A consumer brand wants a palm-sized camera quadcopter with propeller guards for children and beginners who fly indoors. It will sell the drone under its own name and have it made under contract. Production may move between factories, so the drone should rely on common bought parts and ordinary hand assembly.

Beginners hit walls and furniture, land hard and let go of the sticks. The drone must survive this, and hold its height and place by itself when the sticks are released. It answers the brand's 2.4 GHz remote across a room and sends forward pictures to a phone by Wi-Fi. Owners will also watch pictures while it stands on a table with its propellers stopped, and it must protect itself from heat there. The battery pack is charged outside the drone, so a child must be able to take it out without tools. Use is in dry rooms at 10 to 35 °C.

| Need | Target or limit |
|---|---|
| Yearly volume | 200,000 |
| Size, ready to fly | within 150 x 125 x 40 mm |
| Flying mass with pack | 55 g at most |
| Supply | 3.7 V, rechargeable |
| Hover | 9 minutes, on 11 W |
| Full thrust at 3.7 V | at least 1.6 times the weight |
| Forward picture | 720p |
| Hand pressing on top of the standing drone | 30 N without damage |
| Crash pull on the pack, downward or rearward | 13 N without release |
| Blocked propeller | motors off within 0.5 s; electric-toy standard EN IEC 62115 |
| Factory cost, drone and pack | 12 US dollars |

---

**Four rings round a 26 mm body**

Thrust comes first. At the 55 g limit, 1.6 times the weight is 0.055 x 9.81 x 1.6 / 4 = 0.22 N from each propeller. Cost settles the motor. Brushless motors would each need a three-phase controller, while a brushed coreless motor needs one MOSFET. I take a bought 7 x 16 mm motor and press the propeller straight on its 1 mm shaft. Gears would add pieces and noise.

The size limit would allow 62 mm rings beside a 26 mm body, and so propellers of about 54 mm. For equal thrust, torque grows with diameter. I estimate 0.9 mN m at 44 mm, so 54 mm needs 1.1 mN m, and the motor gives 1.0 at the current I can allow. A 34 mm propeller fails the other way: equal thrust takes 33,000 x (44 / 34)² = 55,300 rpm. At 19,000 rpm a volt, with 1.5 A in 0.68 ohm, that needs 2.9 + 1.0 = 3.9 V, and under four such motors the cell sags to 3.7 - 4 x 1.5 x 0.08 = 3.2 V. I settle on 44 mm, in rings 52 mm across at the top.

The motor axes stand 78 mm apart across the drone and 59 mm along it. The rings then just meet the body's sides, and the outline is 130 x 111 mm.

At 3.7 V the cell sags to about 3.05 V under full load. Each motor then takes 1.9 A at 33,000 rpm and should give 0.22 N. A stalled one would draw 3.7 / (0.6 + 0.08 + 0.08) = 4.9 A through a plug rated at 2.5 A. The controller therefore reads a shunt under each MOSFET and holds every motor to 2.2 A. If one stays at that limit for 0.3 s on less than 2.7 V, it is jammed, and all four stop. The voltage condition matters, because a free propeller on a fresh cell also reaches 2.2 A. A jam reaches the limit only above about 2.2 x 0.68 = 1.5 V. Under 2.7 V the controller therefore also compares each motor's current with its stall current at that voltage, and over 60% of it for 0.3 s counts as a jam too. A free propeller takes about 30% of it at 1.5 V and 40% at 2.7 V.

**Standing on the motors**

Separate guards would add four pieces and their joints, so rings, spokes, motor pods and the upper tub are one moulding. Polypropylene suits it: it bends before it cracks, and at 0.90 g/cm³ against 1.05 for ABS it saves about 1.5 g on a 9 g frame. Everything is drawn along the motor axes. The rings flare outward by about 3 mm over their 6 mm height, which frees them from the tool. Their wall is 0.9 mm.

The pods reach down and serve as legs. Each can seats against the pod's roof, and a rubber cap on its base is the foot, so a landing goes through the steel can and not the shaft. A hand's 30 N puts 7.5 N on each foot. Just inside the ring, 22 mm from the motor axis, that bends the inboard spoke by 165 N mm. The spoke is 2.1 mm deep and has a channel for the leads; alone it would see over 100 MPa. Two webs under it make the section 4.8 mm deep, with a modulus near 8 mm³, and the stress falls to about 21 MPa.

The channel is 1.6 mm wide for two 0.7 mm leads, and nibs 1.25 mm apart pinch them in place. The blades pass 1.9 mm above the spokes and 2.3 mm inside the ring.

**A pack that a child can pull out**

Hovering takes about 3.1 A. A 500 mAh cell lasts 0.5 / 3.1 = 0.16 h, or 9.7 minutes if emptied. At 25C it may give 12.5 A, against 9.4 A with all motors at their limit.

A bare pouch on a wire would be cheapest, but children would pull it by the wire. I put the cell in a welded polypropylene case, 23.2 mm wide and 10.3 mm high, with 0.9 mm for swelling. It slides in from the tail on to a 14 A blade connector. A separate battery door could be lost, so the belly cover's floor ends in a springy tongue. A square barb under the pack drops into the tongue's window. Pulling cannot cam it open; a finger must bend the tab down. At 13 N the two strips beside the window carry 13 / (4.9 x 0.95) = 2.8 MPa on average.

**Two boards and their heat**

The pack fills the belly, a deck lies over it, and the boards go above. The flight board has the controller, radio, inertial sensor, barometer and motor switches. The video board sits higher, over the nose, with the Wi-Fi chip. The barometer holds height, and a downward camera ahead of the pack holds position. Both cameras' flat tails rise through the deck to sockets on top of the video board, where they can be latched in plain view. The two antennas are plain wires; the Wi-Fi one runs round the nose, away from the cell.

The video board gives off up to 1.2 W. A black aluminium plate on the chip adds about 9 cm² of cooled surface to the board's own 9 cm². Air enters at the chin and leaves by six slots in the canopy. With the propellers stopped I still expect a rise of over 60 K. The chip therefore halves the front camera's frame rate at 75 °C and cuts it to a quarter at 78 °C, and at 80 °C the controller switches the board off.

**Tools and assembly**

At 200,000 a year every plastic piece earns a mould. The canopy is ABS, for its polished surface and for the power key that is cut free in its roof. The belly cover is ABS too. The front camera's hole is split at the seam between frame and belly, so neither needs a side core for it. The lenses are clear polycarbonate, the propellers polypropylene and the feet natural rubber. The heat plate is blanked and the two foam pads are die-cut.

Motors go into the pods from below, their leads into the channels, and the feet are glued on. The belly cover follows with both cameras, then the flight board, its plugs, the video board and the heat plate. The lenses drop in, and the canopy traps them. Four screws from below hold the canopy; there are ten in the drone, all 1.4 mm. Propellers go on next, before the pack, and pull off by hand. Clockwise ones, and their pods, carry a raised pip. Changing a motor means taking off its propeller, the canopy and the heat plate, unlatching both cameras' tails, then taking off the belly cover and peeling off the motor's glued foot; for a front one the video board comes off too, as it covers the plug.

**What holds and what is open**

- Volume: met in the choice of processes; apart from the circuit boards, every piece made for the drone is moulded, blanked or die-cut.
- Size: met, 130 x 111 x 34 mm against 150 x 125 x 40 mm.
- Mass: my opening budget was 43 g. Motors 12, pack 14.6, shells with feet and screws 17.1, and propellers and electronics 5.9 add up to 49.6 g. That is over my budget and leaves 5.4 g under the limit for the motors' leads, the boards' small parts and stiffer rings, which are not in the sum. They have to be added up, and the drone weighed.
- Supply: met, one 3.7 V cell.
- Hover: 3.1 A at 3.45 V is 10.7 W, but 9 minutes uses 93% of the cell. To be tested, at 10 °C too, with little in hand. If the uncounted mass uses that up, the cell must grow or the shells get lighter.
- Thrust: 0.87 N, after the common MOSFET's loss, against 0.49 N is 1.8 times the weight; to be tested. At 55 g it would be just 1.6, so the additions must stay within that.
- Picture: met by the 720p camera. Wi-Fi, remote reach, height hold and position hold are to be tested.
- 30 N press: to be tested. The notches at the spoke's root may yield locally, and the spoke may come 1 mm nearer to the blades. Yielding would be damage, so the stress there has to be worked out, and the webs thickened if it is too high.
- 13 N on the pack: the latch's average stress is low; both directions are to be tested.
- Pack out by a child: it takes no tool, but the forces to bend the tab and part the connector are still to be measured.
- Crashes and hard landings: not shown. The impact loads on rings, spokes and pods have to be worked out, and the drone drop-tested.
- Blocked propeller: set to 0.3 s at the current limit, which a jam reaches only above about 1.5 V, or above 60% of the stall current, which covers the voltages below that. The stall currents are to be measured, and both conditions and the toy standard are to be tested.
- Heat on the table: protected by the cut-out, to be tested. Full-rate pictures will not last there above about 15 °C, and in a 35 °C room even the halved rate, at about 0.9 W, may reach the cut-out: 35 + 60 x 0.9 / 1.2 = 80 °C. Halving saves 0.3 W, so a quarter of the rate should save 0.15 W more, and 35 + 60 x 0.75 / 1.2 = 72.5 °C stays below the cut-out. If the rise at full rate proves to be over 72 K, even that will not last in such a room, and the heat plate must grow.
- Cost: not costed; parts, moulding and labour have to be priced against the 12 dollars before release. Brushed motors, direct drive and the one-piece frame serve it.

The thin rings are my main compromise, and as guards for children they miss their need. About 3.5 N on a rim can push it into the blades, and then the jam cut-out or the remote's stop key has to stop them. The rings must be stiffened until a child's grip cannot do this; force and section have to be worked out, and the added mass shortens the hover. Pulling out the pack is the only hard disconnect. If a motor's MOSFET fails closed, its own gate cannot stop it, and its propeller would run on beside the child's hand. One more MOSFET on the flight board, between the pack's socket and the motors, therefore cuts the supply to all four at every stop. Its 5 milliohm take 7.6 x 0.005 = 0.04 V at full power, and with it about 1% of the thrust.

Not yet in the model that follows:

- Stiffer rings: release waits for them.

design.py (build123d, millimetres) builds the pieces and their assembly, and ends with product, the parts list, where each made piece names the folder of its shop programs. Its other words: bodies: what moves as one, the first standing still; joins: how the copies of a body hold; joints: a tree, each at 0 in the pose drawn; after: joints that move first; holds_by: the pair that keeps a setting, or hand, or load; stops: copies that meet at the end of a range; followers: pushed along until they touch; cables: drawn only; order: each copy with the way it comes from, and how far; show: about six seconds of the product at work; comes_out: pulls right out; limbs: a latch, tab or flap that bends as part of its piece; yearly: how many are made in a year; spec: the ratings, loads, sizes and flows of such a product; drives: what moves each axis; balances: it walks, flies, swims or balances. Part 1 of 2:

FILE: design.py
"""Mini camera quadcopter with four ring guards. Nose toward -y, the drone's left toward +x."""
import functools
import math

from build123d import *


# ---------------------------------------------------------------- rotors
ROTOR_X, ROTOR_Y = 39, 29.5                 # motor axes from the middle
RIM_Z, SEAM_Z, BELLY_Z = 25, 19, 7.5        # canopy on frame, frame on belly cover, underside
RING_R, RING_BORE_R, RING_LIP, RING_LAND = 26, 22.4, 0.75, 0.5
SPOKE_ANGLES = (-60, 60)                    # outboard spokes; the third points at the body
SPOKE_W, SPOKE_H, ARM_W, ARM_H, SPOKE_EDGE = 2.2, 2, 3.4, 2.1, 0.6
SPOKE_TOP_Z, SPOKE_KNEE_R, SPOKE_SLOPE, SPOKE_BEND = 21.2, 18.6, 32, 12
CHANNEL_W, CHANNEL_ROOF, CHANNEL_END_X = 1.6, 1, 8.6  # lead channel under the inboard spoke
# two webs under the inboard spoke and on to the tub, deepest where a landing bends it most
HAUNCH = [(4.5, 9.6), (13, 13.7), (22, 16.4), (24, 16.7), (26.1, SEAM_Z), (28, SEAM_Z), (28, 24), (25.2, 24), (23, 19.9), (19.5, 19.8), (16, 18.4), (13, 16.4), (4.5, 11)]
HAUNCH_Y, HAUNCH_T = 1.05, 0.75               # at their lowest edge
NIB_PLACES, NIB_GAP, NIB_R = (9, 20.5), 1.25, 0.5  # pinch the two leads in that channel
POD_TOP_Z, POD_FOOT_Z, POD_WAIST_Z = 19.5, 5.5, 10.8
POD_OUTLINE = [(4.45, POD_FOOT_Z), (4.55, 8), (5.2, 9.8), (5.25, POD_WAIST_Z), (5.15, 14), (4.45, 15.5), (4.3, POD_TOP_Z)]
POD_BORE, POD_HOLE, POD_ROOF = 6.95, 3, 0.8  # light press on the motor can
POD_MOUTH, POD_BAND, POD_RIB_BORE, POD_RIB_R = 7.3, 2, 6.95, 0.3  # the ribs' sizes at their lower ends
MOTOR_D, MOTOR_L, SHAFT_D, SHAFT_OUT = 7, 16, 1, 5.5    # 716 coreless motor
MOTOR_TOP_Z = POD_TOP_Z - POD_ROOF
MOTOR_BASE_Z = MOTOR_TOP_Z - MOTOR_L
FOOT_D, FOOT_BORE, FOOT_EDGE, FOOT_FLOOR = 8.8, 7.05, 2.4, 0.9  # bore and floor
FOOT_NOTCH_Z = MOTOR_BASE_Z - 1.3           # the leads leave the motor's end face and pass under its rim
HUB_Z, HUB_D, HUB_L, HUB_BORE, HUB_NECK, HUB_SHOULDER = 20.2, 4.2, 5.8, 0.97, 1.2, 4.1
HUB_GUIDE, HUB_GRIP = 1.03, 1.4             # the bore guides the shaft and grips only its end, so that a propeller comes off with 20 N
PIP_D, PIP_H, PIP_BLADE_R, PIP_POD_R = 1.2, 0.3, 8, 2.6  # clockwise propellers and their pods carry a pip
PROP_ANGLES = (75, 35, 85, 95)
BLADES, BLADE_TAIL, BLADE_CAMBER = 2, 0.2, 0.05  # two wide blades keep a mouldable wall to a ninth of the chord
PROP_R, PROP_PITCH, BLADE_Z, CONING = 22, 24, 2.7, 2  # the blades rise toward their tips, away from the spokes
# radius, chord seen from above, sweep, thickness
BLADE_ROWS = [(1, 2.6, 0, 0.9), (4.5, 3.6, 0.2, 0.85), (8, 5.8, 0.4, 0.8), (12, 7.4, 0.3, 0.8), (16, 7.4, -0.1, 0.8), (19.5, 6.2, -0.6, 0.8), (PROP_R - 0.2, 3.8, -1, 0.8)]
# aerofoil: place along the chord from the round nose, share of the thickness there
AEROFOIL = [(0.03, 0.58), (0.1, 0.9), (0.3, 1), (0.6, 1), (0.85, 0.78)]
BLADE_ROOT_RISE = 2                         # the root's trailing to leading edge, as the hub allows

# ---------------------------------------------------------------- body
WALL, DECK_T, DRAFT, RIB, PLAY = 0.9, 0.8, 2, 0.9, 0.1
RIB_DRAFT, PIN_DRAFT, LEAD_IN, INNER_R = 0.7, 0.55, 0.3, 0.4
HALF_W, NOSE_Y, TAIL_Y = 13, -40.5, 37.5
NOSE_HALF_W, TAIL_HALF_W, SHOULDER_Y = 10.3, 12.3, 26
NOSE_R, FLANK_R, TAIL_R = 2.2, 40, 4.5
DECK_Z = SEAM_Z + DECK_T
SADDLE_L, SADDLE_Z = 12, 23.8               # web that ties each ring to the tub
BEVEL_Z, BEVEL_TOP_Z, SIDE_LEAN, BEVEL_IN, TAIL_IN = 29.5, 35, 0.5, 5.4, 3
SHOULDER_BLEND, CREASE_BLEND, CROWN_R, ROOF_SECTIONS = 2, 1.2, 55, 20
# y, height of the canopy's middle line
ROOF_ROWS = [(-44, 26), (-40.5, 29.1), (-36.5, 31.2), (-31, 32.7), (-23, 33.5), (-12, 33.7), (0, 33.5), (13, 33.2), (26, 32.8), (40, 32.3)]
VENTS, VENT_PITCH, VENT_L, VENT_W, VENT_X = 3, 6.2, 4.6, 1.1, 10.8
KEY_W, KEY_ROOT_Y, KEY_END_Y, KEY_R, KEY_SLIT = 12, 10.5, 31.2, 1.2, 0.7
KEY_MARK_Y, KEY_MARK_D, KEY_MARK_BEAD, KEY_MARK_H = 19.5, 6.6, 1.2, 0.4
PLUNGER_D, PLUNGER_GAP = 2, 0.3
EAR_X, EAR_ROOT_L, EAR_TIP_L, EAR_H, EAR_R = 16.8, 18, 11, 1.6, 1.5
ROOF_RIB_YS, ROOF_RIB_Z = (VENT_PITCH / 2, 9.4), 28.7  # across the canopy, ahead of the key
TAB_YS, TAB_W, TAB_DEPTH = (-19, 19), 1.2, 1.5  # canopy's locating tabs
BAR_W, BAR_Z, BAR_TOP_Z, BAR_BULGE, BAR_PROUD = 17, 22.7, 27.7, 0.8, 0.2  # light bar in the nose
BAR_FLANGE_W, BAR_FLANGE_T, BAR_FLANGE_RISE, BAR_FLANGE_DROP = 15, 1, 0.7, 2.1  # behind the canopy's brow and the frame's sill
BAR_ARCH_W, BAR_ARCH_Z, BAR_RIB_X = 6, 21.9, 6.6  # the flange clears the camera; ribs stand behind its legs
BAR_CORE = (13, 2.5, 1.4)                   # width, height, depth
BAR_BACK_Y = NOSE_Y + WALL + 2 * PLAY
LAMP_W, LAMP_Z, LAMP_IN_X, LAMP_OUT_X = 5, 22.1, 11, 17.6
LAMP_FLANGE_W, LAMP_FLANGE_X, LAMP_FLANGE_T = 6.4, 13.3, 1.9
LAMP_CORE_X, LAMP_CORE_Y = 14.6, -5.4
CHIN = [(-36.4, 13.2), (-27.5, BELLY_Z)]
CHIN_R, BELLY_EDGE, BELLY_WALL, BELLY_END_Y, MOUTH_Y = 5, 2.6, 0.95, 30.5, 19  # wall and mouth of the battery bay
GILL_XS, GILL_Y, GILL_L, GILL_W = (4.9, 7.1), -37.3, 2.4, 1.1  # air inlets in the chin, beside the camera
INLET_X, INLET_Y, INLET_L, INLET_W = 7.9, -24.3, 10, 2.5  # and under it
BEZEL_D, BEZEL_Y = 6.4, -40.9

# ---------------------------------------------------------------- inside
SCREW_D, PILOT_D, CLEAR_D, BOSS_D, HEAD_ROOM_D = 1.4, 1.1, 1.8, 3.1, 3.1
NOSE_SCREW_L, SHELL_SCREW_L, BOARD_SCREW_L, PILOT_L = 12, 6, 4, 5.7
FRONT_SCREW, TAIL_SCREW, LUG_SCREW = (7.2, -33), (7.2, 33), (14.4, 4.8)
TOWER_D, TOWER_FLOOR_Z, TOWER_COLLAR = 5, 24, 0.6  # hollow towers that the canopy's bosses sit in
TOWERS = [(side * x, y) for x, y in (FRONT_SCREW, TAIL_SCREW) for side in (-1, 1)]
LUG_D, LUG_T, WELL_T = 3.8, 1.8, 0.9        # the belly cover's lugs lie under the lamp housings
CROSS_RIB_Y, CROSS_RIB_T, CROSS_RIB_Z, LEDGE_X = -23, 1.2, 24, 9  # ribs that take the rings' moments across the tub
CAM_W, CAM_BASE_L, CAM_BARREL_D = 8, 3, 4.4
FRONT_CAM_Y, FRONT_CAM_BARREL_L = -33, 4.7
DOWN_CAM_Y, DOWN_CAM_Z, DOWN_CAM_H, DOWN_CAM_BARREL_L, DOWN_CAM_POCKET_H, DOWN_CAM_WALL = -27.8, 12.2, 4.2, 0.8, 1.8, 1
FLOOR_Z = BELLY_Z + BELLY_WALL
# 4-way blade battery connector, 2 mm pitch, two blades a pole; its housings' sizes are estimates
POWER_W, POWER_H, POWER_Z, POWER_WAYS, POWER_PITCH = 9, 4.2, 14.9, 4, 2
POWER_HEAD_L, POWER_FLANGE_W, POWER_FLANGE_T, POWER_SOCKET_L, POWER_GAP = 4.9, 11, 0.8, 3.5, 0.3
POWER_BLADE_T, POWER_BLADE_H, POWER_BLADE_L, POWER_PIN, POWER_HOLE = 0.6, 2.8, 3.7, 0.8, 1
POWER_XS = [(k - (POWER_WAYS - 1) / 2) * POWER_PITCH for k in range(POWER_WAYS)]
CELL_W, CELL_L, CELL_H, CELL_R, CELL_Y = 20, 42, 8, 2.5, -13  # an 802040 pouch with its protection board; y of its front face
CASE_WALL, CASE_HALF_W, CASE_SEAM_Z, CASE_EDGE, LID_EDGE = 0.7, 11.6, 17, 2, 1.1
CASE_Z, CASE_TOP_Z = FLOOR_Z + PLAY / 2, SEAM_Z - 2 * PLAY  # leaves the cell 0.9 to swell
CELL_Z = CASE_Z + CASE_WALL + CELL_H / 2
CELL_PAD_W, CELL_PAD_H, CELL_PAD_T, CELL_PAD_ROOM = 14, 5, 2, 1.5  # foam behind the cell takes up its length, 42 +-0.5
CASE_Y, CASE_END_Y = CELL_Y - POWER_HEAD_L, CELL_Y + CELL_L + CELL_PAD_ROOM + CASE_WALL
CASE_NOSE_L, CASE_NOSE_SIDE, CASE_NOSE_UNDER, CASE_NOSE_OVER = 3.5, 1.6, 1.3, 1  # the pack's nose tapers all round, to find the bay
PACK_GATE_X = 7.5                           # case and lid are gated on the nose, between the bay's stop and its wall
LID_TAB_L, LID_TAB_W, LID_TAB_DEPTH = 4, 0.8, 0.8
GRIP_L, GRIP_T, GRIP_Z, GRIP_BEAD = 5.5, 1, 12, 1.8
POWER_FACE_Y = CASE_Y - POWER_GAP
SUPPLY_Y = POWER_FACE_Y - POWER_SOCKET_L / 2
STOP_XS, TAIL_RAMP, LIP_YS = (4.9, 5.95), (1, 0.7), (-25, -19)  # ribs that stop the pack; lead-in under the tail; lips that locate the belly cover
BAY_WINDOW_W, BAY_WINDOW_YS = 17, (-17, 12)  # the pack lies open to the air
BARB_W, BARB_H, BARB_RAMP, BARB_LAND, BARB_Y = 4, 1.2, 2.2, 0.8, 29.5  # under the pack; y of its square face
LATCH_W, LATCH_TIP_W, LATCH_SLIT, LATCH_ROOT_Y, LATCH_KNEE_Y, LATCH_END_Y, LATCH_DROP = 14, 7, 1, 16, 32, 36.5, 1.6
LATCH_SWING, KEY_SWING = 7.5, 2.5           # degrees
BOARD_T, BOARD_R, BOARD_HOLE_D, PEG_D = 0.8, 1, 1.6, 1.3
FLIGHT_Z, FLIGHT_W, FLIGHT_YS, FLIGHT_TAB_W, FLIGHT_TAB_Y = 22.5, 21, (-16, 24), 10.4, -21.8
FLIGHT_TOP_Z = FLIGHT_Z + BOARD_T
FLIGHT_SCREWS, FLIGHT_PEGS = [(-8.2, -7), (8.2, 13)], [(8.2, -7), (-8.2, 13)]
VIDEO_Z, VIDEO_W, VIDEO_YS, VIDEO_TAB_W, VIDEO_TAB_Y, VIDEO_R = 27.7, 20.6, (-23.6, -9), 18, -31, 0.6
VIDEO_TOP_Z = VIDEO_Z + BOARD_T
VIDEO_SCREWS = [(-8.3, -21.2), (8.3, -21.2)]
CHIP_Y, CHIP_W, CHIP_H, CHIP_PAD_T = -19.8, 7, 0.85, 0.8  # the Wi-Fi chip, a QFN-56, and the pad on it
SPREADER_W, SPREADER_YS, SPREADER_T, SPREADER_R = 18, (-29, 2.2), 0.2, 1.5
SPREADER_Z = VIDEO_TOP_Z + CHIP_H + CHIP_PAD_T
PICO_W, PICO_L, PICO_H, PICO_PITCH, PICO_PINS, PICO_HOLE = 4.25, 5.5, 3.5, 1.25, 4.45, 0.52  # Molex PicoBlade 53048
PICO_CAVITY, PLUG_TIGHT, PLUG_GRIP, KEY_RIB_W, KEY_RIB_H = (3.2, 3.2, 2.4), 0.03, 1.2, 0.8, 0.25
SH_W, SH_H, SH_L, SH_PITCH, SH_WAYS, SH_CAVITY = 6, 2.9, 4.25, 1, 4, (5, 3, 1.9)  # JST SH 1.0 mm
LINK_Y, SIDE_LINK_Y = -4.2, -9.7
SPREADER_SLOT_W, SPREADER_SLOT_Y = SH_W + 6 * PLAY, SIDE_LINK_Y - SH_L - 3 * PLAY  # the link socket locates the spreader
FLEX_L, FLEX_H, FLEX_PITCH, FLEX_ENDS, FLEX_GRIP, FLEX_STIFF_L = 3.2, 1, 0.3, 1.2, 2.1, 3  # Hirose FH26 flat-cable sockets, and a tail's stiffened end
FRONT_FLEX_WAYS, FRONT_FLEX_Y, DOWN_FLEX_WAYS, DOWN_FLEX_X = 19, -30.3, 13, -8.5  # their mouths
FRONT_FLEX_W, DOWN_FLEX_W = ((ways + 1) * FLEX_PITCH for ways in (FRONT_FLEX_WAYS, DOWN_FLEX_WAYS))
# y, z and heading of points along the link, which has a loop to unplug it by, and along the front camera's tail; x, z and heading for the other tail
LINK_WAY = [(LINK_Y, FLIGHT_TOP_Z + SH_L + PLUG_GRIP, 0, 1), (-2.6, 29.7, 1, 0), (-1.2, 31, 0, 1), (-2.6, 32.2, -1, 0), (-5.5, 31.1, -1, -0.7),
            (SIDE_LINK_Y + PLUG_GRIP, VIDEO_TOP_Z + SH_H / 2, -1, 0)]
FRONT_FLEX_WAY = [(FRONT_CAM_Y - 0.3, SEAM_Z + CAM_W / 2, 0, 1), (-35, 27, 0, 1), (-33, 29, 1, 0)]
DOWN_FLEX_WAY = [(-3.6, DOWN_CAM_Z + DOWN_CAM_H, 0, 1), (-1.8, 23, 0, 1), (-5, 26, -1, 0.15), (-9.6, 27, -1, 0.1), (-10.6, 28, 0, 1)]
SWITCH_Y, SWITCH_SIZE, BUTTON_D, BUTTON_IN, BUTTON_OUT, BUTTON_TRAVEL = 22, (3, 2.5, 1.2), 1.5, 0.6, 0.4, 0.2
BAROMETER, FOAM_W, FOAM_T = (6.8, 7.5), 6, 3
MOSFET_Y, MOSFET_SIZE = 4, (5.2, 6.2, 1.1)  # cuts the supply to all four motors
LEAD_D, LINK_D, FLEX_T, ANTENNA_D, ANTENNA_HOLE = 0.7, 0.45, 0.15, 0.6, 0.7  # the motors' leads are AWG 26 in thin ETFE
FLIGHT_ANTENNA, VIDEO_ANTENNA = (-8.8, -3.6), (7.3, -28.6)
# middle, length and width of the deck's windows: front camera with its tail, its barrel, the other tail, battery socket, its blades, under the board
DECK_WINDOWS = [(FRONT_CAM_Y - CAM_BASE_L / 2 + 0.5, CAM_BASE_L + 1.4, CAM_W + 4 * PLAY), (-37.5, 3.4, CAM_BARREL_D + 5 * PLAY),
                (DOWN_CAM_Y, DOWN_FLEX_W + 1.4, CAM_W + 1), (SUPPLY_Y, POWER_SOCKET_L + 4 * PLAY, POWER_W + 4 * PLAY),
                (POWER_FACE_Y + POWER_BLADE_L / 2 + 2 * PLAY, POWER_BLADE_L + 4 * PLAY, 2 * POWER_XS[-1] + POWER_BLADE_T + 6 * PLAY),
                (-11, 4, 20), (3, 16, 20), (3, 18, 12), (18, 6, 20), (22.5, 17, 9)]
AIR_WINDOW_XS, AIR_WINDOW_YS = (6.2, 10), (-19.2, -14.2)  # behind the inlets, under the video board
PLUG_WINDOW_XS, PLUG_WINDOW_YS = (6, 10.6), (ROTOR_Y - 2.5, ROTOR_Y + 0.9)  # lets a motor's plug through the deck

# name, side, end, spin seen from above (+1 anticlockwise), x of its socket on the flight board
ROTORS = [("front left", 1, -1, -1, 4.3), ("front right", -1, -1, 1, -4.3), ("rear right", -1, 1, -1, -6), ("rear left", 1, 1, 1, 6)]
LOW = (Align.CENTER, Align.CENTER, Align.MIN)
HIGH = (Align.CENTER, Align.CENTER, Align.MAX)


def slope(degrees):
    return math.tan(math.radians(degrees))


def pair(x, y):
    return [(-x, y), (x, y)]


def corners_at(sketch, *points):
    return [v for v in sketch.vertices() if any(math.dist((abs(v.X), v.Y), p) < 0.01 for p in points)]


def post(at, root_z, tip_z, d, mode=Mode.ADD):
    """A round boss or cored hole, d across at its tip and drafted toward its root."""
    with Locations(Plane((*at, root_z), z_dir=(0, 0, math.copysign(1, tip_z - root_z)))):
        Cone(d / 2 + abs(tip_z - root_z) * slope(RIB_DRAFT), d / 2, abs(tip_z - root_z), align=LOW, mode=mode)


def pilot(at, mouth_z, end_z, d=PILOT_D, draft=0.0):
    """A pin hole, d across behind the lead-in at its mouth."""
    depth = abs(end_z - mouth_z)
    with BuildSketch(Plane((*at, mouth_z), x_dir=(1, 0, 0), z_dir=(0, -math.copysign(1, end_z - mouth_z), 0))) as hole:
        Polygon((0, 0), (d / 2 + LEAD_IN / 2, 0), (d / 2, LEAD_IN), (d / 2 - depth * slope(draft), depth), (0, depth), align=None)
    revolve(hole.sketch, Axis((*at, 0), (0, 0, 1)), mode=Mode.SUBTRACT)


def rib(xs, ys, root_z, tip_z, mode=Mode.ADD):
    """A rib between xs and ys at its tip, drafted toward its root."""
    with BuildSketch(Plane.XY.offset(tip_z)) as tip:
        with Locations((sum(xs) / 2, sum(ys) / 2)):
            Rectangle(abs(xs[1] - xs[0]), abs(ys[1] - ys[0]))
    with BuildSketch(Plane.XY.offset(root_z)) as root:
        grow = 2 * abs(tip_z - root_z) * slope(RIB_DRAFT)
        with Locations((sum(xs) / 2, sum(ys) / 2)):
            Rectangle(abs(xs[1] - xs[0]) + grow, abs(ys[1] - ys[0]) + grow)
    loft([root.sketch, tip.sketch], ruled=True, mode=mode)


def block(xs, ys, zs, mode=Mode.ADD):
    with Locations((sum(xs) / 2, sum(ys) / 2, sum(zs) / 2)):
        Box(*(abs(b - a) for a, b in (xs, ys, zs)), mode=mode)


def about(middle, size):
    return middle - size / 2, middle + size / 2


# ---------------------------------------------------------------- outlines and bodies that the shells share
def plan(z, side_in, nose_in, tail_in, wall=0.0):
    """The body seen from above at height z, drawn in at the sides, nose and tail."""
    nose = (NOSE_HALF_W - side_in - wall, NOSE_Y + nose_in + wall)
    tail = (TAIL_HALF_W - side_in - wall, TAIL_Y - tail_in - wall)
    flanks = [(HALF_W - side_in - wall, y) for y in (-SHOULDER_Y, SHOULDER_Y)]
    half = [nose, *flanks, tail]
    with BuildSketch() as outline:
        Polygon(*half, *[(-x, y) for x, y in half[::-1]], align=None)
        fillet(corners_at(outline, *flanks), FLANK_R - wall)
        fillet(corners_at(outline, nose), NOSE_R - wall)
        fillet(corners_at(outline, tail), TAIL_R - wall)
    return Pos(0, 0, z) * outline.sketch


@functools.cache
def tub_body(wall=0.0, floor_z=SEAM_Z, floor_r=0.0):
    """The frame's tub, or with wall the room in it."""
    lean = (RIM_Z - floor_z) * slope(DRAFT)
    with BuildPart() as tub:
        loft([plan(floor_z, lean, lean, lean, wall), plan(RIM_Z, 0, 0, 0, wall)], ruled=True)
        if floor_r:
            fillet(tub.edges().group_by(Axis.Z)[0], floor_r)
    return tub.part


def ear_outline(z, inset=0.0):
    """The lamp ear on the left side, seen from above."""
    root_x, tip = HALF_W - WALL / 2, (EAR_X - inset, EAR_TIP_L / 2 - inset)
    with BuildSketch() as outline:
        Polygon((root_x, inset - EAR_ROOT_L / 2), (tip[0], -tip[1]), tip, (root_x, EAR_ROOT_L / 2 - inset), align=None)
        fillet(outline.vertices().group_by(Axis.X)[-1], EAR_R)
    return Pos(0, 0, z) * outline.sketch


@functools.cache
def roof_line():
    return Edge.make_spline([Vector(0, y, z) for y, z in ROOF_ROWS])


def roof_height(y):
    return roof_line().intersect(Plane.XZ.offset(-y)).vertex().Z


def under_roof(wall):
    """All that lies under the canopy's crowned top, or under its inner face."""
    reach, sections = HALF_W + 3, []
    for k in range(ROOF_SECTIONS):
        point, way = roof_line() @ (k / (ROOF_SECTIONS - 1)), roof_line() % (k / (ROOF_SECTIONS - 1))
        y, top = point.Y + wall * way.Z, point.Z - wall * way.Y
        eaves = top - reach ** 2 / (2 * CROWN_R)
        with BuildSketch(Plane.XZ.offset(-y)) as section:
            with BuildLine():
                ThreePointArc((-reach, eaves), (0, top), (reach, eaves))
                Polyline((reach, eaves), (reach, SEAM_Z), (-reach, SEAM_Z), (-reach, eaves))
            make_face()
        sections.append(section.sketch)
    with BuildPart() as roof:
        loft(sections)
    return roof.part


@functools.cache
def canopy_body(wall=0.0):
    """The canopy's outer body, or with wall the room in it: upright sides, a bevel, a crowned top."""
    drop = wall * 0.55                      # keeps the wall even on the bevel
    with BuildPart() as body:
        loft([plan(RIM_Z, 0, 0, 0, wall), plan(BEVEL_Z - drop, SIDE_LEAN, SIDE_LEAN / 3, SIDE_LEAN, wall),
              plan(BEVEL_TOP_Z - drop, SIDE_LEAN + BEVEL_IN, SIDE_LEAN + 2, SIDE_LEAN + TAIL_IN, wall)], ruled=True)
        fillet(body.edges().filter_by_position(Axis.Z, BEVEL_Z - drop - 0.01, BEVEL_Z - drop + 0.01), SHOULDER_BLEND - wall)
        add(under_roof(wall), mode=Mode.INTERSECT)
        fillet(body.faces().sort_by(SortBy.AREA)[-2:].sort_by(Axis.Z)[-1].edges(), CREASE_BLEND - wall)
    return body.part


@functools.cache
def belly_body(wall=0.0):
    """The belly cover's outer body, or with wall the room in it, running on past the bay's mouth."""
    lean, back = (RIM_Z - SEAM_Z) * slope(DRAFT), TAIL_Y + 2
    taper = (HALF_W - NOSE_HALF_W) / (-SHOULDER_Y - NOSE_Y)
    flank = (HALF_W - lean - wall, -SHOULDER_Y)
    half = [(NOSE_HALF_W - lean - wall - 3 * taper, NOSE_Y - 3), flank, (flank[0], back)]
    (knee_y, knee_z), nose_y = CHIN[0], NOSE_Y + lean
    with BuildPart() as body:
        with BuildSketch(Plane.XY.offset(SEAM_Z)) as top:
            Polygon(*half, *[(-x, y) for x, y in half[::-1]], align=None)
            fillet(corners_at(top, flank), FLANK_R - wall)
        extrude(amount=BELLY_Z - 1 - SEAM_Z, taper=DRAFT)
        with BuildSketch(Plane.YZ) as side:
            Polygon((2 * nose_y - knee_y, 2 * SEAM_Z - knee_z), *CHIN, (back + 3, BELLY_Z), (back + 3, 2 * SEAM_Z - knee_z), align=None)
            fillet([v for v in side.vertices() if v.X < 0 and v.Y < SEAM_Z], CHIN_R)
            if wall:
                offset(amount=-wall)
        extrude(amount=HALF_W + 1, both=True, mode=Mode.INTERSECT)
        fillet([e for e in body.edges() if abs(e.center().X) > 5 and e.center().Z < SEAM_Z - 0.5 and e.center().Y < back - 1
                and any(abs(f.normal_at(e.center()).X) < 0.01 for f in body.faces() if e in f.edges())], BELLY_EDGE - wall)
    return body.part


def spoke_path(depth, start_r, end_r):
    """The line that runs depth under a spoke's top, from the pod up to the ring."""
    knee_r, top = SPOKE_KNEE_R + depth * slope(SPOKE_SLOPE / 2), SPOKE_TOP_Z - depth
    with BuildLine(Plane.XZ) as path:
        FilletPolyline((start_r, top - (knee_r - start_r) * slope(SPOKE_SLOPE)), (knee_r, top), (end_r, top), radius=SPOKE_BEND - depth)
    return path.wire()


def spoke(width, start_r, end_r, depth=0.0, height=SPOKE_H, edge=SPOKE_EDGE):
    """An arched bar along +x, with drafted sides and rounded upper edges."""
    path = spoke_path(depth, start_r, end_r)
    with BuildPart() as bar:
        with BuildSketch(Plane((end_r, 0, SPOKE_TOP_Z - depth), x_dir=(0, 1, 0), z_dir=(1, 0, 0))) as section:
            Trapezoid(width + 2 * height * slope(DRAFT), height, 90 - DRAFT, align=(Align.CENTER, Align.MAX))
            if edge:
                fillet(section.vertices().group_by(Axis.Y)[-1], edge)
        sweep(path=path)
    return bar.part


def lead_channel(margin=0.0):
    """The way of a motor's leads along +x: up the slit in the pod, under the spoke and through the tub's wall."""
    with BuildPart() as way:
        add(spoke(CHANNEL_W + 2 * margin, 2, ROTOR_X - CHANNEL_END_X + margin, CHANNEL_ROOF - margin, ARM_H + 0.5, 0))
        rib((2, 6), about(0, CHANNEL_W + 2 * margin + 0.2), POD_FOOT_Z - 1, POD_WAIST_Z - 0.5)
        if not margin:
            with Locations(*[(r, y) for r in NIB_PLACES for y in about(0, NIB_GAP + 2 * NIB_R)]):
                Cylinder(NIB_R, RIM_Z, align=LOW, mode=Mode.SUBTRACT)
    return way.part


def ring_funnel(into_wall):
    """The air inside a guard ring, reaching into_wall into its wall."""
    bore, mouth = RING_BORE_R + into_wall, RING_R - RING_LIP + into_wall
    with BuildPart() as funnel:
        with BuildSketch(Plane.XZ):
            Polygon((0, 0), (bore, 0), (bore, SEAM_Z + RING_LAND), (mouth, RIM_Z), (0, RIM_Z), align=None)
        revolve()
    return funnel.part


def rotor_places():
    """Each motor axis, with its +x toward the body."""
    return [Location((side * ROTOR_X, end * ROTOR_Y, 0), (0, 0, 90 + 90 * side)) for _, side, end, *_ in ROTORS]


def bar_outline(play):
    """The light bar seen from ahead, crowned like the canopy."""
    half, top = BAR_W / 2 + play, BAR_TOP_Z + play
    eaves = top - half ** 2 / (2 * CROWN_R)
    with BuildSketch(Plane.XZ.offset(-BAR_BACK_Y)) as outline:
        with BuildLine():
            ThreePointArc((-half, eaves), (0, top), (half, eaves))
            Polyline((half, eaves), (half, BAR_Z), (-half, BAR_Z), (-half, eaves))
        make_face()
    return outline.sketch


def camera_bezel(way):
    """Half of the ring round the front camera's lens: above (+1) or below (-1) the seam."""
    with BuildPart() as bezel:
        with Locations(Plane((0, BEZEL_Y, SEAM_Z), z_dir=(0, 1, 0))):
            Cylinder(BEZEL_D / 2, 5, align=LOW)
        chamfer(bezel.edges().filter_by(GeomType.CIRCLE).sort_by(Axis.Y)[0], LEAD_IN)
        split(bisect_by=Plane.XY.offset(SEAM_Z), keep=Keep.TOP if way > 0 else Keep.BOTTOM)
    return bezel.part


def camera_bore(play):
    with Locations(Plane((0, BEZEL_Y, SEAM_Z), z_dir=(0, 1, 0))):
        Cylinder(CAM_BARREL_D / 2 + play, FRONT_CAM_Y - CAM_BASE_L - BEZEL_Y, align=LOW, mode=Mode.SUBTRACT)


def pack_section(y, wall, side_in=0.0, under=0.0, over=0.0):
    """The battery pack's outline across y: widest at its seam, and drafted like the bay, so that it goes in one way up."""
    half, low, high = CASE_HALF_W - side_in - wall, CASE_Z + under + wall, CASE_TOP_Z - over - wall
    side = [(half - (CASE_SEAM_Z - low) * slope(DRAFT), low), (half, CASE_SEAM_Z), (half - (high - CASE_SEAM_Z) * slope(DRAFT), high)]
    with BuildSketch(Plane.XZ.offset(-y)) as section:
        Polygon(*side, *[(-x, z) for x, z in side[::-1]], align=None)
        fillet(corners_at(section, side[0]), CASE_EDGE - wall)
        fillet(corners_at(section, side[2]), (LID_EDGE - wall) * (high - CASE_SEAM_Z) / (CASE_TOP_Z - wall - CASE_SEAM_Z))
    return section.sketch


@functools.cache
def pack_body(wall=0.0):
    """The battery pack's outer body, or with wall the room in it."""
    nose_y, shift = CASE_Y + wall, wall / 5  # the shift keeps the wall even on the taper
    left = 1 - (wall - shift) / CASE_NOSE_L
    ends = [(nose_y, 1), (CASE_END_Y - wall, -1)]
    front, back = ([(y + way * abs(z - CASE_SEAM_Z) * slope(RIB_DRAFT), z) for z in (BELLY_Z, CASE_SEAM_Z, SEAM_Z)] for y, way in ends)
    with BuildPart() as body:
        loft([pack_section(nose_y, wall, CASE_NOSE_SIDE * left, CASE_NOSE_UNDER * left, CASE_NOSE_OVER * left),
              pack_section(CASE_Y + CASE_NOSE_L + shift, wall), pack_section(CASE_END_Y + 1, wall)], ruled=True)
        with BuildSketch(Plane.YZ):
            Polygon(*back, *front[::-1], align=None)
        extrude(amount=HALF_W, both=True, mode=Mode.INTERSECT)
    return body.part


def latch_profile(under, over):
    """The battery latch seen from the side, from under to over its underside: a tongue of the bay's floor, ending in a tab that droops."""
    droop = math.atan2(LATCH_DROP, LATCH_END_Y - LATCH_KNEE_Y)
    low, high = ([(LATCH_ROOT_Y, BELLY_Z + t), (LATCH_KNEE_Y + t * math.tan(droop / 2), BELLY_Z + t), (LATCH_END_Y, BELLY_Z - LATCH_DROP + t / math.cos(droop))] for t in (under, over))
    with BuildSketch(Plane.YZ) as profile:
        Polygon(*low, *high[::-1], align=None)
    return profile.sketch


def pip(at, root_z, tip_z):
    with Locations((*at, root_z)):
        Cone(PIP_D / 2, PIP_D / 2 - LEAD_IN / 2, tip_z - root_z, align=LOW)


# ---------------------------------------------------------------- moulded pieces
@functools.cache
def rotor_guard():
    """A flared ring, its three spokes and the motor pod, with the web that ties it to the tub at +x."""
    tub_r, foot_r = ROTOR_X - HALF_W + 3, RING_BORE_R + RING_LIP
    apex_z = SEAM_Z - foot_r * (RIM_Z - RING_LAND - SEAM_Z) / (RING_R - foot_r)  # the web tapers as the ring does
    with BuildPart() as spokes:
        with Locations(*[Rot(0, 0, 180 + a) for a in SPOKE_ANGLES]):
            add(spoke(SPOKE_W, 3, RING_R))
        add(spoke(ARM_W, 3, RING_R, height=ARM_H))
        add(ring_funnel(RING_LIP / 2), mode=Mode.INTERSECT)
    with BuildPart() as saddle:
        with BuildSketch(Plane.YZ.offset(RING_BORE_R - 2)):
            Polygon((-SADDLE_L / 2, RIM_Z), (0, apex_z), (SADDLE_L / 2, RIM_Z), align=None)
            split(bisect_by=Plane.XZ.offset(-SEAM_Z), keep=Keep.BOTTOM)
            pocket_y = SADDLE_L / 2 * (SEAM_Z - apex_z) / (RIM_Z - apex_z) - RIB
            Polygon((-pocket_y, SEAM_Z), (pocket_y, SEAM_Z), (pocket_y - 2 * PLAY, SADDLE_Z), (2 * PLAY - pocket_y, SADDLE_Z), align=None, mode=Mode.SUBTRACT)
        extrude(amount=tub_r - RING_BORE_R + 2, dir=(1, 0, 0))
        add(ring_funnel(RING_LIP / 2), mode=Mode.SUBTRACT)
    with BuildPart() as haunch:
        for side in (-1, 1):
            rib((0, tub_r), (side * HAUNCH_Y, side * (HAUNCH_Y + HAUNCH_T)), RIM_Z, HAUNCH[0][1])
        with BuildSketch(Plane.XZ):
            Polygon(*HAUNCH, align=None)
        extrude(amount=ARM_W, both=True, mode=Mode.INTERSECT)
    with BuildPart() as guard:
        with BuildSketch(Plane.XZ):
            Polygon((RING_BORE_R, SEAM_Z), (foot_r, SEAM_Z), (RING_R, RIM_Z - RING_LAND), (RING_R, RIM_Z),
                    (RING_R - RING_LIP, RIM_Z), (RING_BORE_R, SEAM_Z + RING_LAND), align=None)
        revolve()
        with BuildSketch(Plane.XZ) as pod:
            Polygon((0, POD_FOOT_Z), *POD_OUTLINE, (0, POD_TOP_Z), align=None)
            fillet(corners_at(pod, POD_OUTLINE[-1]), POD_ROOF)
        revolve()
        add([spokes.part, saddle.part, haunch.part])
        # seat of a 7 mm motor can: a round band under the roof, and three crush ribs down the drafted bore
        pilot((0, 0), POD_FOOT_Z, MOTOR_TOP_Z - POD_BAND, POD_MOUTH, PIN_DRAFT)
        with Locations((0, 0, MOTOR_TOP_Z)):
            Cylinder(POD_BORE / 2, POD_BAND, align=HIGH, mode=Mode.SUBTRACT)
        for place in PolarLocations(POD_RIB_BORE / 2 + POD_RIB_R, 3, 60).local_locations:
            post((place.position.X, place.position.Y), MOTOR_TOP_Z, POD_FOOT_Z + 1, 2 * POD_RIB_R)
        post((0, 0), POD_TOP_Z, MOTOR_TOP_Z, POD_HOLE, Mode.SUBTRACT)
    return guard.part


def lamp_pocket(margin=0.0):
    """The left side lens's seat, open to the top, and the core ahead of it."""
    rib((LAMP_FLANGE_X - PLAY - margin, LAMP_FLANGE_X + LAMP_FLANGE_T + PLAY + margin), about(0, LAMP_FLANGE_W + 2 * (PLAY + margin)), RIM_Z, DECK_Z - margin)
    rib((LAMP_IN_X - 1, LAMP_OUT_X + 1), about(0, LAMP_W + 2 * (PLAY + margin)), RIM_Z, LAMP_Z - margin)
    rib((LAMP_FLANGE_X - PLAY - margin, LAMP_CORE_X + margin), (LAMP_CORE_Y - margin, 0), RIM_Z, DECK_Z - margin)


@functools.cache
def make_frame():
    with BuildPart() as pockets:
        lamp_pocket()
        mirror(about=Plane.YZ)
    with BuildPart() as housings:
        loft([ear_outline(SEAM_Z, 0.5), ear_outline(RIM_Z, 0.2)], ruled=True)
        mirror(about=Plane.YZ)
    with BuildPart() as ribs:
        for y in (CROSS_RIB_Y, TAIL_SCREW[1]):
            rib((-HALF_W, HALF_W), about(y, CROSS_RIB_T), DECK_Z, CROSS_RIB_Z)
        for side in (-1, 1):
            rib((side * FRONT_SCREW[0], side * HALF_W), about(FRONT_SCREW[1], CROSS_RIB_T), DECK_Z, CROSS_RIB_Z)
            rib((side * LEDGE_X, side * HALF_W), about(SWITCH_Y, CROSS_RIB_T), DECK_Z, FLIGHT_Z)  # bears the flight board under the power key
        add(tub_body(WALL / 2), mode=Mode.INTERSECT)
    with BuildPart() as frame:
        add([tub_body(), housings.part, camera_bezel(1)])
        with Locations(*rotor_places()):
            add(rotor_guard())
        add([tub_body(WALL, DECK_Z, INNER_R), pockets.part], mode=Mode.SUBTRACT)
        add(ribs.part)
        # seat of the light bar
        rib(about(0, BAR_W + 2 * PLAY), (NOSE_Y - 1, BAR_BACK_Y + BAR_FLANGE_T), RIM_Z, BAR_Z, Mode.SUBTRACT)
        for x, _ in pair(BAR_RIB_X, 0):
            rib(about(x, RIB), (BAR_BACK_Y + BAR_FLANGE_T + 2 * PLAY, BAR_BACK_Y + BAR_FLANGE_T + 1.8), DECK_Z, RIM_Z - 0.5)
        # seats of the canopy's bosses, posts and pegs of the boards
        for at in TOWERS:
            post(at, DECK_Z, RIM_Z + TOWER_COLLAR, TOWER_D)
            pilot(at, RIM_Z + TOWER_COLLAR, RIM_Z, BOSS_D + 4 * PLAY)
            post(at, SEAM_Z, TOWER_FLOOR_Z, HEAD_ROOM_D, Mode.SUBTRACT)
            pilot(at, TOWER_FLOOR_Z, RIM_Z, CLEAR_D)
        for at in FLIGHT_SCREWS + FLIGHT_PEGS:
            post(at, DECK_Z, FLIGHT_Z, BOSS_D)
        for at in FLIGHT_PEGS:
            post(at, FLIGHT_Z, FLIGHT_TOP_Z + 0.4, PEG_D)
            with Locations((*at, FLIGHT_TOP_Z + 0.4)):
                Cone(PEG_D / 2, PEG_D / 2 - LEAD_IN, 0.5, align=LOW)
        for at in VIDEO_SCREWS:
            post(at, DECK_Z, VIDEO_Z, BOSS_D)
            pilot(at, VIDEO_Z, VIDEO_Z - PILOT_L, draft=PIN_DRAFT)
        # under the deck, which is the flat roof of the battery bay: lips that locate the belly cover and a lead-in for the pack
        lip_x = HALF_W - (RIM_Z - SEAM_Z) * slope(DRAFT) - BELLY_WALL - 2 * PLAY
        for side in (-1, 1):
            rib((side * (lip_x - RIB), side * lip_x), LIP_YS, SEAM_Z, SEAM_Z - RIB)
        with BuildSketch(Plane.YZ):
            Polygon((TAIL_Y - TAIL_RAMP[0], SEAM_Z), (TAIL_Y, SEAM_Z), (TAIL_Y, SEAM_Z + TAIL_RAMP[1]), align=None)
        extrude(amount=TAIL_HALF_W, both=True, mode=Mode.SUBTRACT)
        for at in FLIGHT_SCREWS:
            pilot(at, FLIGHT_Z, SEAM_Z, draft=PIN_DRAFT)
        for at in pair(*LUG_SCREW):
            pilot(at, SEAM_Z, RIM_Z - RIB, draft=PIN_DRAFT)
        for y, length, width in DECK_WINDOWS:
            block(about(0, width), about(y, length), (SEAM_Z, DECK_Z), Mode.SUBTRACT)
        for side in (-1, 1):
            block([side * x for x in AIR_WINDOW_XS], AIR_WINDOW_YS, (SEAM_Z, DECK_Z), Mode.SUBTRACT)
        for _, side, end, *_ in ROTORS:
            block([side * x for x in PLUG_WINDOW_XS], [end * y for y in PLUG_WINDOW_YS], (SEAM_Z, DECK_Z), Mode.SUBTRACT)
        for _, side, end, hand, _ in ROTORS:
            if hand < 0:
                pip((side * (ROTOR_X + PIP_POD_R), end * ROTOR_Y), POD_TOP_Z, POD_TOP_Z + PIP_H)
        camera_bore(2.5 * PLAY)
        with Locations(*rotor_places()):
            add(lead_channel(), mode=Mode.SUBTRACT)
    return frame.part


def key_slit():
    """The U-shaped slit that frees the power key."""
    with BuildSketch(Plane.XY.offset(BEVEL_Z)) as slit:
        with Locations((0, KEY_END_Y - KEY_W)):
            RectangleRounded(KEY_W + 2 * KEY_SLIT, 2 * (KEY_W + KEY_SLIT), KEY_R + KEY_SLIT)
            RectangleRounded(KEY_W, 2 * KEY_W, KEY_R, mode=Mode.SUBTRACT)
        with Locations((0, KEY_ROOT_Y)):
            Rectangle(2 * KEY_W, 2 * KEY_W, align=(Align.CENTER, Align.MAX), mode=Mode.SUBTRACT)
        with Locations(*pair((KEY_W + KEY_SLIT) / 2, KEY_ROOT_Y)):
            Circle(KEY_SLIT / 2)
    return slit.sketch


PLUNGER_Z = FLIGHT_TOP_Z + SWITCH_SIZE[2] + BUTTON_OUT + PLUNGER_GAP


@functools.cache
def make_canopy():
    with BuildPart() as ears:
        loft([ear_outline(RIM_Z), ear_outline(RIM_Z + EAR_H, 0.7)], ruled=True)
        fillet([e for e in ears.edges().group_by(Axis.Z)[-1] if e.center().X > HALF_W], WALL)
        mirror(about=Plane.YZ)
    with BuildPart() as inside:
        for at in TOWERS:
            post(at, BEVEL_TOP_Z, RIM_Z, BOSS_D)
        post((0, SWITCH_Y), BEVEL_TOP_Z, PLUNGER_Z, PLUNGER_D)
        add(under_roof(WALL / 2), mode=Mode.INTERSECT)
    with BuildPart() as tabs:               # tabs and roof ribs
        tab_x = HALF_W - WALL - 1.5 * PLAY
        for y in TAB_YS:
            rib((tab_x - TAB_W, HALF_W), about(y, RIB), BEVEL_TOP_Z, RIM_Z)
        for y in ROOF_RIB_YS:
            rib((-HALF_W, HALF_W), about(y, RIB), BEVEL_TOP_Z, ROOF_RIB_Z)
        rib((-HALF_W, HALF_W), about(TAB_YS[0], RIB), BEVEL_TOP_Z, SPREADER_Z + SPREADER_T + PLAY)  # keeps the heat spreader on its chip
        add(canopy_body(WALL / 2), mode=Mode.INTERSECT)
        for y in TAB_YS:
            block((tab_x - TAB_W, tab_x), about(y, RIB), (RIM_Z - TAB_DEPTH, RIM_Z))
        chamfer(tabs.edges().group_by(Axis.Z)[0].group_by(Axis.X)[-1], LEAD_IN)
        mirror(about=Plane.YZ)
    with BuildPart() as canopy:
        add([canopy_body(), ears.part])
        add(canopy_body(WALL), mode=Mode.SUBTRACT)
        add([inside.part, tabs.part])
        for at in TOWERS:
            pilot(at, RIM_Z, RIM_Z + PILOT_L, draft=PIN_DRAFT)
        # notch for the light bar, vents in the bevels, the power key and its round mark
        extrude(bar_outline(2 * PLAY), 3, mode=Mode.SUBTRACT)
        with BuildSketch(Plane.XY.offset(RIM_Z + 1)):
            with GridLocations(2 * VENT_X, VENT_PITCH, 2, VENTS):
                SlotOverall(VENT_L, VENT_W, rotation=90)
        extrude(amount=BEVEL_TOP_Z - RIM_Z, mode=Mode.SUBTRACT)
        extrude(key_slit(), BEVEL_TOP_Z - BEVEL_Z, mode=Mode.SUBTRACT)
        fall = math.degrees(math.atan2(roof_height(KEY_MARK_Y + 1) - roof_height(KEY_MARK_Y - 1), 2))
        with Locations(Location((0, KEY_MARK_Y, roof_height(KEY_MARK_Y) + KEY_MARK_H - KEY_MARK_BEAD / 2 + 0.05), (fall, 0, 0))):
            Torus(KEY_MARK_D / 2, KEY_MARK_BEAD / 2)
    return canopy.part


DOWN_CAM_END_Y = DOWN_CAM_Y + CAM_W / 2 + PLAY


@functools.cache
def make_belly():
    """The lower shell: chin, camera seats, and the battery bay, whose smooth walls and floor guide the pack, with its latch."""
    pocket = CAM_W + 2 * PLAY
    with BuildPart() as inside:
        for at in pair(*FRONT_SCREW):
            post(at, BELLY_Z, SEAM_Z, HEAD_ROOM_D + 2 * RIB)
        rib(about(0, CAM_W + 3), (FRONT_CAM_Y + PLAY, FRONT_CAM_Y + PLAY + RIB), BELLY_Z, SEAM_Z - 1.5)
        for side in (-1, 1):
            rib([side * x for x in STOP_XS], (DOWN_CAM_END_Y, CASE_Y - PLAY), BELLY_Z, CELL_Z)  # stops the pack short of its socket
        # housing of the downward camera
        rib(about(0, pocket + 2 * DOWN_CAM_WALL), (FRONT_CAM_Y + PLAY + RIB / 2, DOWN_CAM_END_Y + DOWN_CAM_WALL), BELLY_Z, DOWN_CAM_Z + DOWN_CAM_POCKET_H)
        add(belly_body(BELLY_WALL / 2), mode=Mode.INTERSECT)
    with BuildPart() as latch:              # tapered, so that it bends evenly
        half = [(LATCH_W / 2, LATCH_ROOT_Y), (LATCH_W / 2, MOUTH_Y), (LATCH_TIP_W / 2, LATCH_END_Y)]
        with BuildSketch() as outline:
            Polygon(*half, *[(-x, y) for x, y in half[::-1]], align=None)
            fillet(corners_at(outline, half[-1]), EAR_R)
        extrude(amount=FLOOR_Z + 1)
        extrude(latch_profile(0, BELLY_WALL), LATCH_W, both=True, mode=Mode.INTERSECT)
    with BuildPart() as belly:
        add([belly_body(), camera_bezel(-1)])
        for x, y in pair(*LUG_SCREW):
            with BuildSketch(Plane.XY.offset(SEAM_Z)):
                with Locations((x - math.copysign(LUG_D / 4, x), y)):
                    SlotOverall(1.5 * LUG_D, LUG_D)
            extrude(amount=-LUG_T)
        add(belly_body(BELLY_WALL), mode=Mode.SUBTRACT)
        add(inside.part)
        with BuildSketch(Plane.YZ):
            Polygon((MOUTH_Y, BELLY_Z), (TAIL_Y + 3, BELLY_Z), (TAIL_Y + 3, SEAM_Z), (BELLY_END_Y, SEAM_Z), (BELLY_END_Y, SEAM_Z - 1), (MOUTH_Y, BELLY_Z + BELLY_EDGE), align=None)
        extrude(amount=HALF_W + 1, both=True, mode=Mode.SUBTRACT)
        # the latch: the pack's barb drops into its window and bears on a square edge, until a finger bends the tab down
        add(latch.part)
        with BuildSketch(Plane.XY.offset(BELLY_Z)):
            with Locations((0, BARB_Y + 2 * PLAY)):
                RectangleRounded(BARB_W + 8 * PLAY, BARB_RAMP + BARB_LAND + 5 * PLAY, LEAD_IN, align=(Align.CENTER, Align.MAX))
            with Locations(*pair((LATCH_W + LATCH_SLIT) / 2, MOUTH_Y)):
                SlotOverall(2 * (MOUTH_Y - LATCH_ROOT_Y), LATCH_SLIT, rotation=90)
            with Locations((0, sum(BAY_WINDOW_YS) / 2)):  # its round end leads the latch's pull into the side walls
                SlotOverall(BAY_WINDOW_YS[1] - BAY_WINDOW_YS[0], BAY_WINDOW_W, rotation=90)
            with Locations((0, BAY_WINDOW_YS[0])):
                RectangleRounded(BAY_WINDOW_W, BAY_WINDOW_W, BELLY_EDGE, align=(Align.CENTER, Align.MIN))
        extrude(amount=BELLY_WALL, mode=Mode.SUBTRACT)
        # air comes in at the chin, rises through the deck's windows, crosses the video board and leaves by the canopy's vents
        with BuildSketch(Plane.XY.offset(BELLY_Z)):
            with Locations(*[at for x in GILL_XS for at in pair(x, GILL_Y)]):
                SlotOverall(GILL_L, GILL_W, rotation=90)
            with Locations(*pair(INLET_X, INLET_Y)):
                SlotOverall(INLET_L, INLET_W, rotation=90)
        extrude(amount=SEAM_Z - BELLY_Z, mode=Mode.SUBTRACT)
        # the downward camera's pocket, and its window in a recess
        block(about(0, pocket), about(DOWN_CAM_Y, pocket), (DOWN_CAM_Z, DOWN_CAM_Z + DOWN_CAM_POCKET_H), Mode.SUBTRACT)
        rib(about(0, CAM_W), about(DOWN_CAM_Y, CAM_W), BELLY_Z - 1, DOWN_CAM_Z - DOWN_CAM_WALL, Mode.SUBTRACT)
        pilot((0, DOWN_CAM_Y), DOWN_CAM_Z, DOWN_CAM_Z - DOWN_CAM_WALL, CAM_BARREL_D + 2 * PLAY)
        for at in pair(*FRONT_SCREW):
            post(at, BELLY_Z, SEAM_Z - WELL_T, HEAD_ROOM_D, Mode.SUBTRACT)
            pilot(at, SEAM_Z, SEAM_Z - WELL_T, CLEAR_D)
        for at in pair(*LUG_SCREW):
            pilot(at, SEAM_Z, SEAM_Z - LUG_T, CLEAR_D)
        camera_bore(PLAY)
    return belly.part


@functools.cache
def make_battery_case():
    """The tray of the pack's hard shell. It holds the connector by its flange, and carries the latch's barb and the grip"""
    flange_end_y = CASE_Y + CASE_WALL + POWER_FLANGE_T + 2 * PLAY
    with BuildPart() as ribs:
        for side in (-1, 1):
            rib((side * (POWER_W / 2 + 2 * PLAY), side * CASE_HALF_W), (flange_end_y, flange_end_y + CASE_WALL), CASE_Z, CASE_SEAM_Z - LID_TAB_DEPTH - 2 * PLAY)
        add(pack_body(CASE_WALL / 2), mode=Mode.INTERSECT)
    with BuildPart() as case:
        add(pack_body())
        rib(about(0, GRIP_T), (CASE_END_Y - CASE_WALL / 2, CASE_END_Y + GRIP_L - GRIP_BEAD / 2), CASE_SEAM_Z, GRIP_Z)
        post((0, CASE_END_Y + GRIP_L - GRIP_BEAD / 2), CASE_SEAM_Z, GRIP_Z, GRIP_BEAD)
        add(pack_body(CASE_WALL), mode=Mode.SUBTRACT)
        split(bisect_by=Plane.XY.offset(CASE_SEAM_Z), keep=Keep.BOTTOM)
        add(ribs.part)
        rib(about(0, POWER_W + PLAY), (CASE_Y - 1, CASE_Y + CASE_WALL + 2 * PLAY), CASE_SEAM_Z, POWER_Z - POWER_H / 2, Mode.SUBTRACT)
        with BuildSketch(Plane.YZ):
            Polygon((BARB_Y - BARB_LAND - BARB_RAMP, CASE_Z), (BARB_Y - BARB_LAND, CASE_Z - BARB_H), (BARB_Y, CASE_Z - BARB_H), (BARB_Y, CASE_Z), align=None)
        extrude(amount=BARB_W / 2, both=True)
    return case.part


@functools.cache
def make_battery_lid():
    """Welded on the case by ultrasound; a tab at each corner locates it. Drawn with its energy director melted down"""
    inner_x = CASE_HALF_W - CASE_WALL - LID_TAB_W
    spans = [about(CASE_Y + CASE_NOSE_L + LID_TAB_L / 4, LID_TAB_L), (CASE_END_Y - LID_TAB_L, CASE_END_Y)]
    with BuildPart() as lid:
        add(pack_body())
        add(pack_body(CASE_WALL), mode=Mode.SUBTRACT)
        split(bisect_by=Plane.XY.offset(CASE_SEAM_Z), keep=Keep.TOP)
        for wall, zs in ((CASE_WALL / 2, (CASE_SEAM_Z, SEAM_Z)), (CASE_WALL + PLAY / 2, (CASE_SEAM_Z - LID_TAB_DEPTH, CASE_SEAM_Z))):
            with BuildPart():
                for ys in spans:
                    block((inner_x, HALF_W), ys, zs)
                mirror(about=Plane.YZ)
                add(pack_body(wall), mode=Mode.INTERSECT)
    return lid.part

@functools.cache
def make_light_bar():
    """The clear nose lens. Its flange hooks behind the canopy's brow, and stands on two legs between the frame's sill and its ribs."""
    front = NOSE_Y - BAR_PROUD
    with BuildPart() as flange:
        extrude(bar_outline(BAR_FLANGE_RISE), -BAR_FLANGE_T)
        block(about(0, BAR_FLANGE_W), (NOSE_Y, 0), (BAR_Z, BEVEL_Z), Mode.INTERSECT)
        block(about(0, BAR_FLANGE_W), (BAR_BACK_Y, BAR_BACK_Y + BAR_FLANGE_T), (BAR_Z - BAR_FLANGE_DROP, BAR_Z))
        block(about(0, BAR_ARCH_W), (NOSE_Y, 0), (SEAM_Z, BAR_ARCH_Z), Mode.SUBTRACT)
        chamfer(flange.edges().filter_by(Axis.X).group_by(Axis.Z)[0].group_by(Axis.Y)[-1], LEAD_IN)
    with BuildPart() as bar:
        extrude(bar_outline(0), BAR_BACK_Y - front + BAR_BULGE)
        with BuildSketch():
            with BuildLine():
                ThreePointArc((-BAR_W / 2 - 1, front + 0.2), (0, front - BAR_BULGE + PLAY), (BAR_W / 2 + 1, front + 0.2))
                Polyline((BAR_W / 2 + 1, front + 0.2), (BAR_W / 2 + 1, 0), (-BAR_W / 2 - 1, 0), (-BAR_W / 2 - 1, front + 0.2))
            make_face()
        extrude(amount=BEVEL_Z, mode=Mode.INTERSECT)
        add(flange.part)
        with BuildSketch(Plane.XZ.offset(-BAR_BACK_Y - BAR_FLANGE_T)):  # cored from behind to an even wall
            with Locations((0, (BAR_Z + BAR_TOP_Z) / 2 - 2 * PLAY)):
                RectangleRounded(*BAR_CORE[:2], INNER_R)
        extrude(amount=BAR_CORE[2], taper=DRAFT, mode=Mode.SUBTRACT)
    return bar.part


@functools.cache
def make_side_lens():
    """A light pipe from the flight board's edge to the tip of the ear; x runs outward from the drone's middle."""
    with BuildPart() as lens:
        with BuildSketch() as outline:
            with Locations(((LAMP_IN_X + LAMP_OUT_X) / 2, 0)):
                Rectangle(LAMP_OUT_X - LAMP_IN_X, LAMP_W)
            fillet(outline.vertices().group_by(Axis.X)[-1], EAR_R)
            with Locations((LAMP_FLANGE_X + LAMP_FLANGE_T / 2, 0)):
                RectangleRounded(LAMP_FLANGE_T, LAMP_FLANGE_W, LEAD_IN)
        extrude(amount=RIM_Z - LAMP_Z - 2 * PLAY)
    return lens.part


def blade_point(row, hand, along, side=0.0):
    """(y, z) on a blade's section: along runs from 0 at the nose to 1 at the trailing edge; side, in thicknesses, above the camber line."""
    r, chord, sweep_y, thickness = row
    rise = min(chord * PROP_PITCH / (2 * math.pi * r), BLADE_ROOT_RISE + r / 25)
    camber = 4 * along * (1 - along) * BLADE_CAMBER * chord * min(r / 8, 1)
    z = BLADE_Z + r * slope(CONING) + (0.5 - along) * rise + camber
    return hand * (sweep_y + (0.5 - along) * chord), z + side * thickness * math.hypot(1, rise / chord)


@functools.cache
def propeller(hand):
    """A push-on propeller; hand +1 lifts when it turns anticlockwise. Its origin is under the hub."""
    sections, shaft_end = [], MOTOR_TOP_Z + SHAFT_OUT - HUB_Z
    for row in BLADE_ROWS:
        foil = [(0, 0), *AEROFOIL, (1, BLADE_TAIL / row[3])]
        upper, lower = ([blade_point(row, hand, along, way * share / 2) for along, share in foil] for way in (1, -1))
        with BuildSketch(Plane.YZ.offset(row[0])) as section:
            with BuildLine():
                add(Edge.make_spline([Vector(p) for p in upper[:0:-1] + lower], parameters=[-math.sqrt(a) for a, _ in foil[:0:-1]] + [math.sqrt(a) for a, _ in foil]))
                Line(lower[-1], upper[-1])
            make_face()
        sections.append(section.sketch)
    with BuildPart() as blade:
        loft(sections)
    with BuildPart() as prop:
        with BuildSketch(Plane.XZ) as hub:
            Polygon((0, 0), (HUB_D / 2 - 0.6, 0), (HUB_D / 2, HUB_NECK), (HUB_D / 2, HUB_L), (0, HUB_L), align=None)
            fillet(corners_at(hub, (HUB_D / 2, HUB_L)), HUB_L - HUB_SHOULDER)
        revolve()
        with PolarLocations(0, BLADES):
            add(blade.part)
        pilot((0, 0), 0, shaft_end - HUB_GRIP, HUB_GUIDE)
        Cylinder(HUB_BORE / 2, shaft_end, align=LOW, mode=Mode.SUBTRACT)  # pressed on the 1 mm shaft
    return prop.part


def make_propeller_ccw():
    return propeller(1)


@functools.cache
def make_propeller_cw():
    row = next(row for row in BLADE_ROWS if row[0] == PIP_BLADE_R)
    y, z = blade_point(row, -1, 0.3)
    with BuildPart() as mark:
        pip((PIP_BLADE_R, y), z, z + row[3] / 2 + PIP_H + PLAY)
    with BuildPart() as prop:
        add(mirror(propeller(1), Plane.XZ, mode=Mode.PRIVATE))
        with PolarLocations(0, BLADES):
            add(mark.part)
    return prop.part


def foot_notch(mode=Mode.ADD):
    rib((2, FOOT_D), about(0, CHANNEL_W + 0.2), POD_FOOT_Z, FOOT_NOTCH_Z, mode)


@functools.cache
def make_foot():
    """A rubber cap on the motor's base, notched at +x for the leads."""
    with BuildPart() as foot:
        Cone(FOOT_D / 2 - 0.1, FOOT_D / 2, POD_FOOT_Z, align=LOW)
        fillet(foot.edges().filter_by(GeomType.CIRCLE).sort_by(Axis.Z)[0], FOOT_EDGE)
        pilot((0, 0), POD_FOOT_Z, MOTOR_BASE_Z, FOOT_BORE)  # glued on a 7 mm motor can
        post((0, 0), MOTOR_BASE_Z, FOOT_FLOOR, FOOT_BORE - 1, Mode.SUBTRACT)
        fillet(foot.edges().filter_by_position(Axis.Z, FOOT_FLOOR - 0.01, FOOT_FLOOR + 0.01).filter_by(GeomType.CIRCLE), FOOT_EDGE / 2)
        foot_notch(Mode.SUBTRACT)
    return foot.part


# ---------------------------------------------------------------- boards and foam
def board_outline(width, ys, tab_w, tab_y, radius=BOARD_R):
    """A board with a tab at its front."""
    half = [(tab_w / 2, tab_y), (tab_w / 2, ys[0]), (width / 2, ys[0]), (width / 2, ys[1])]
    with BuildSketch() as outline:
        Polygon(*half, *[(-x, y) for x, y in half[::-1]], align=None)
        fillet(outline.vertices(), radius)
    return outline.sketch


def motor_socket_place(end, x):
    """A motor socket's mouth on the flight board; the socket opens toward its own -y."""
    return Location((x, FLIGHT_YS[end > 0], FLIGHT_TOP_Z), (0, 0, 90 + 90 * end))


@functools.cache
def make_flight_board():
    with BuildPart() as board:
        extrude(board_outline(FLIGHT_W, FLIGHT_YS, FLIGHT_TAB_W, FLIGHT_TAB_Y), BOARD_T)
        with BuildSketch():
            with Locations(*FLIGHT_SCREWS, *FLIGHT_PEGS):
                Circle(BOARD_HOLE_D / 2)
            with Locations(*[(x, SUPPLY_Y) for x in POWER_XS]):
                Circle(POWER_HOLE / 2)
            with Locations(FLIGHT_ANTENNA):
                Circle(ANTENNA_HOLE / 2)
            with Locations(*[(x + dx, FLIGHT_YS[end > 0] - end * PICO_PINS) for _, _, end, _, x in ROTORS for dx in about(0, PICO_PITCH)]):
                Circle(PICO_HOLE / 2)
        extrude(amount=BOARD_T, mode=Mode.SUBTRACT)
    return board.part
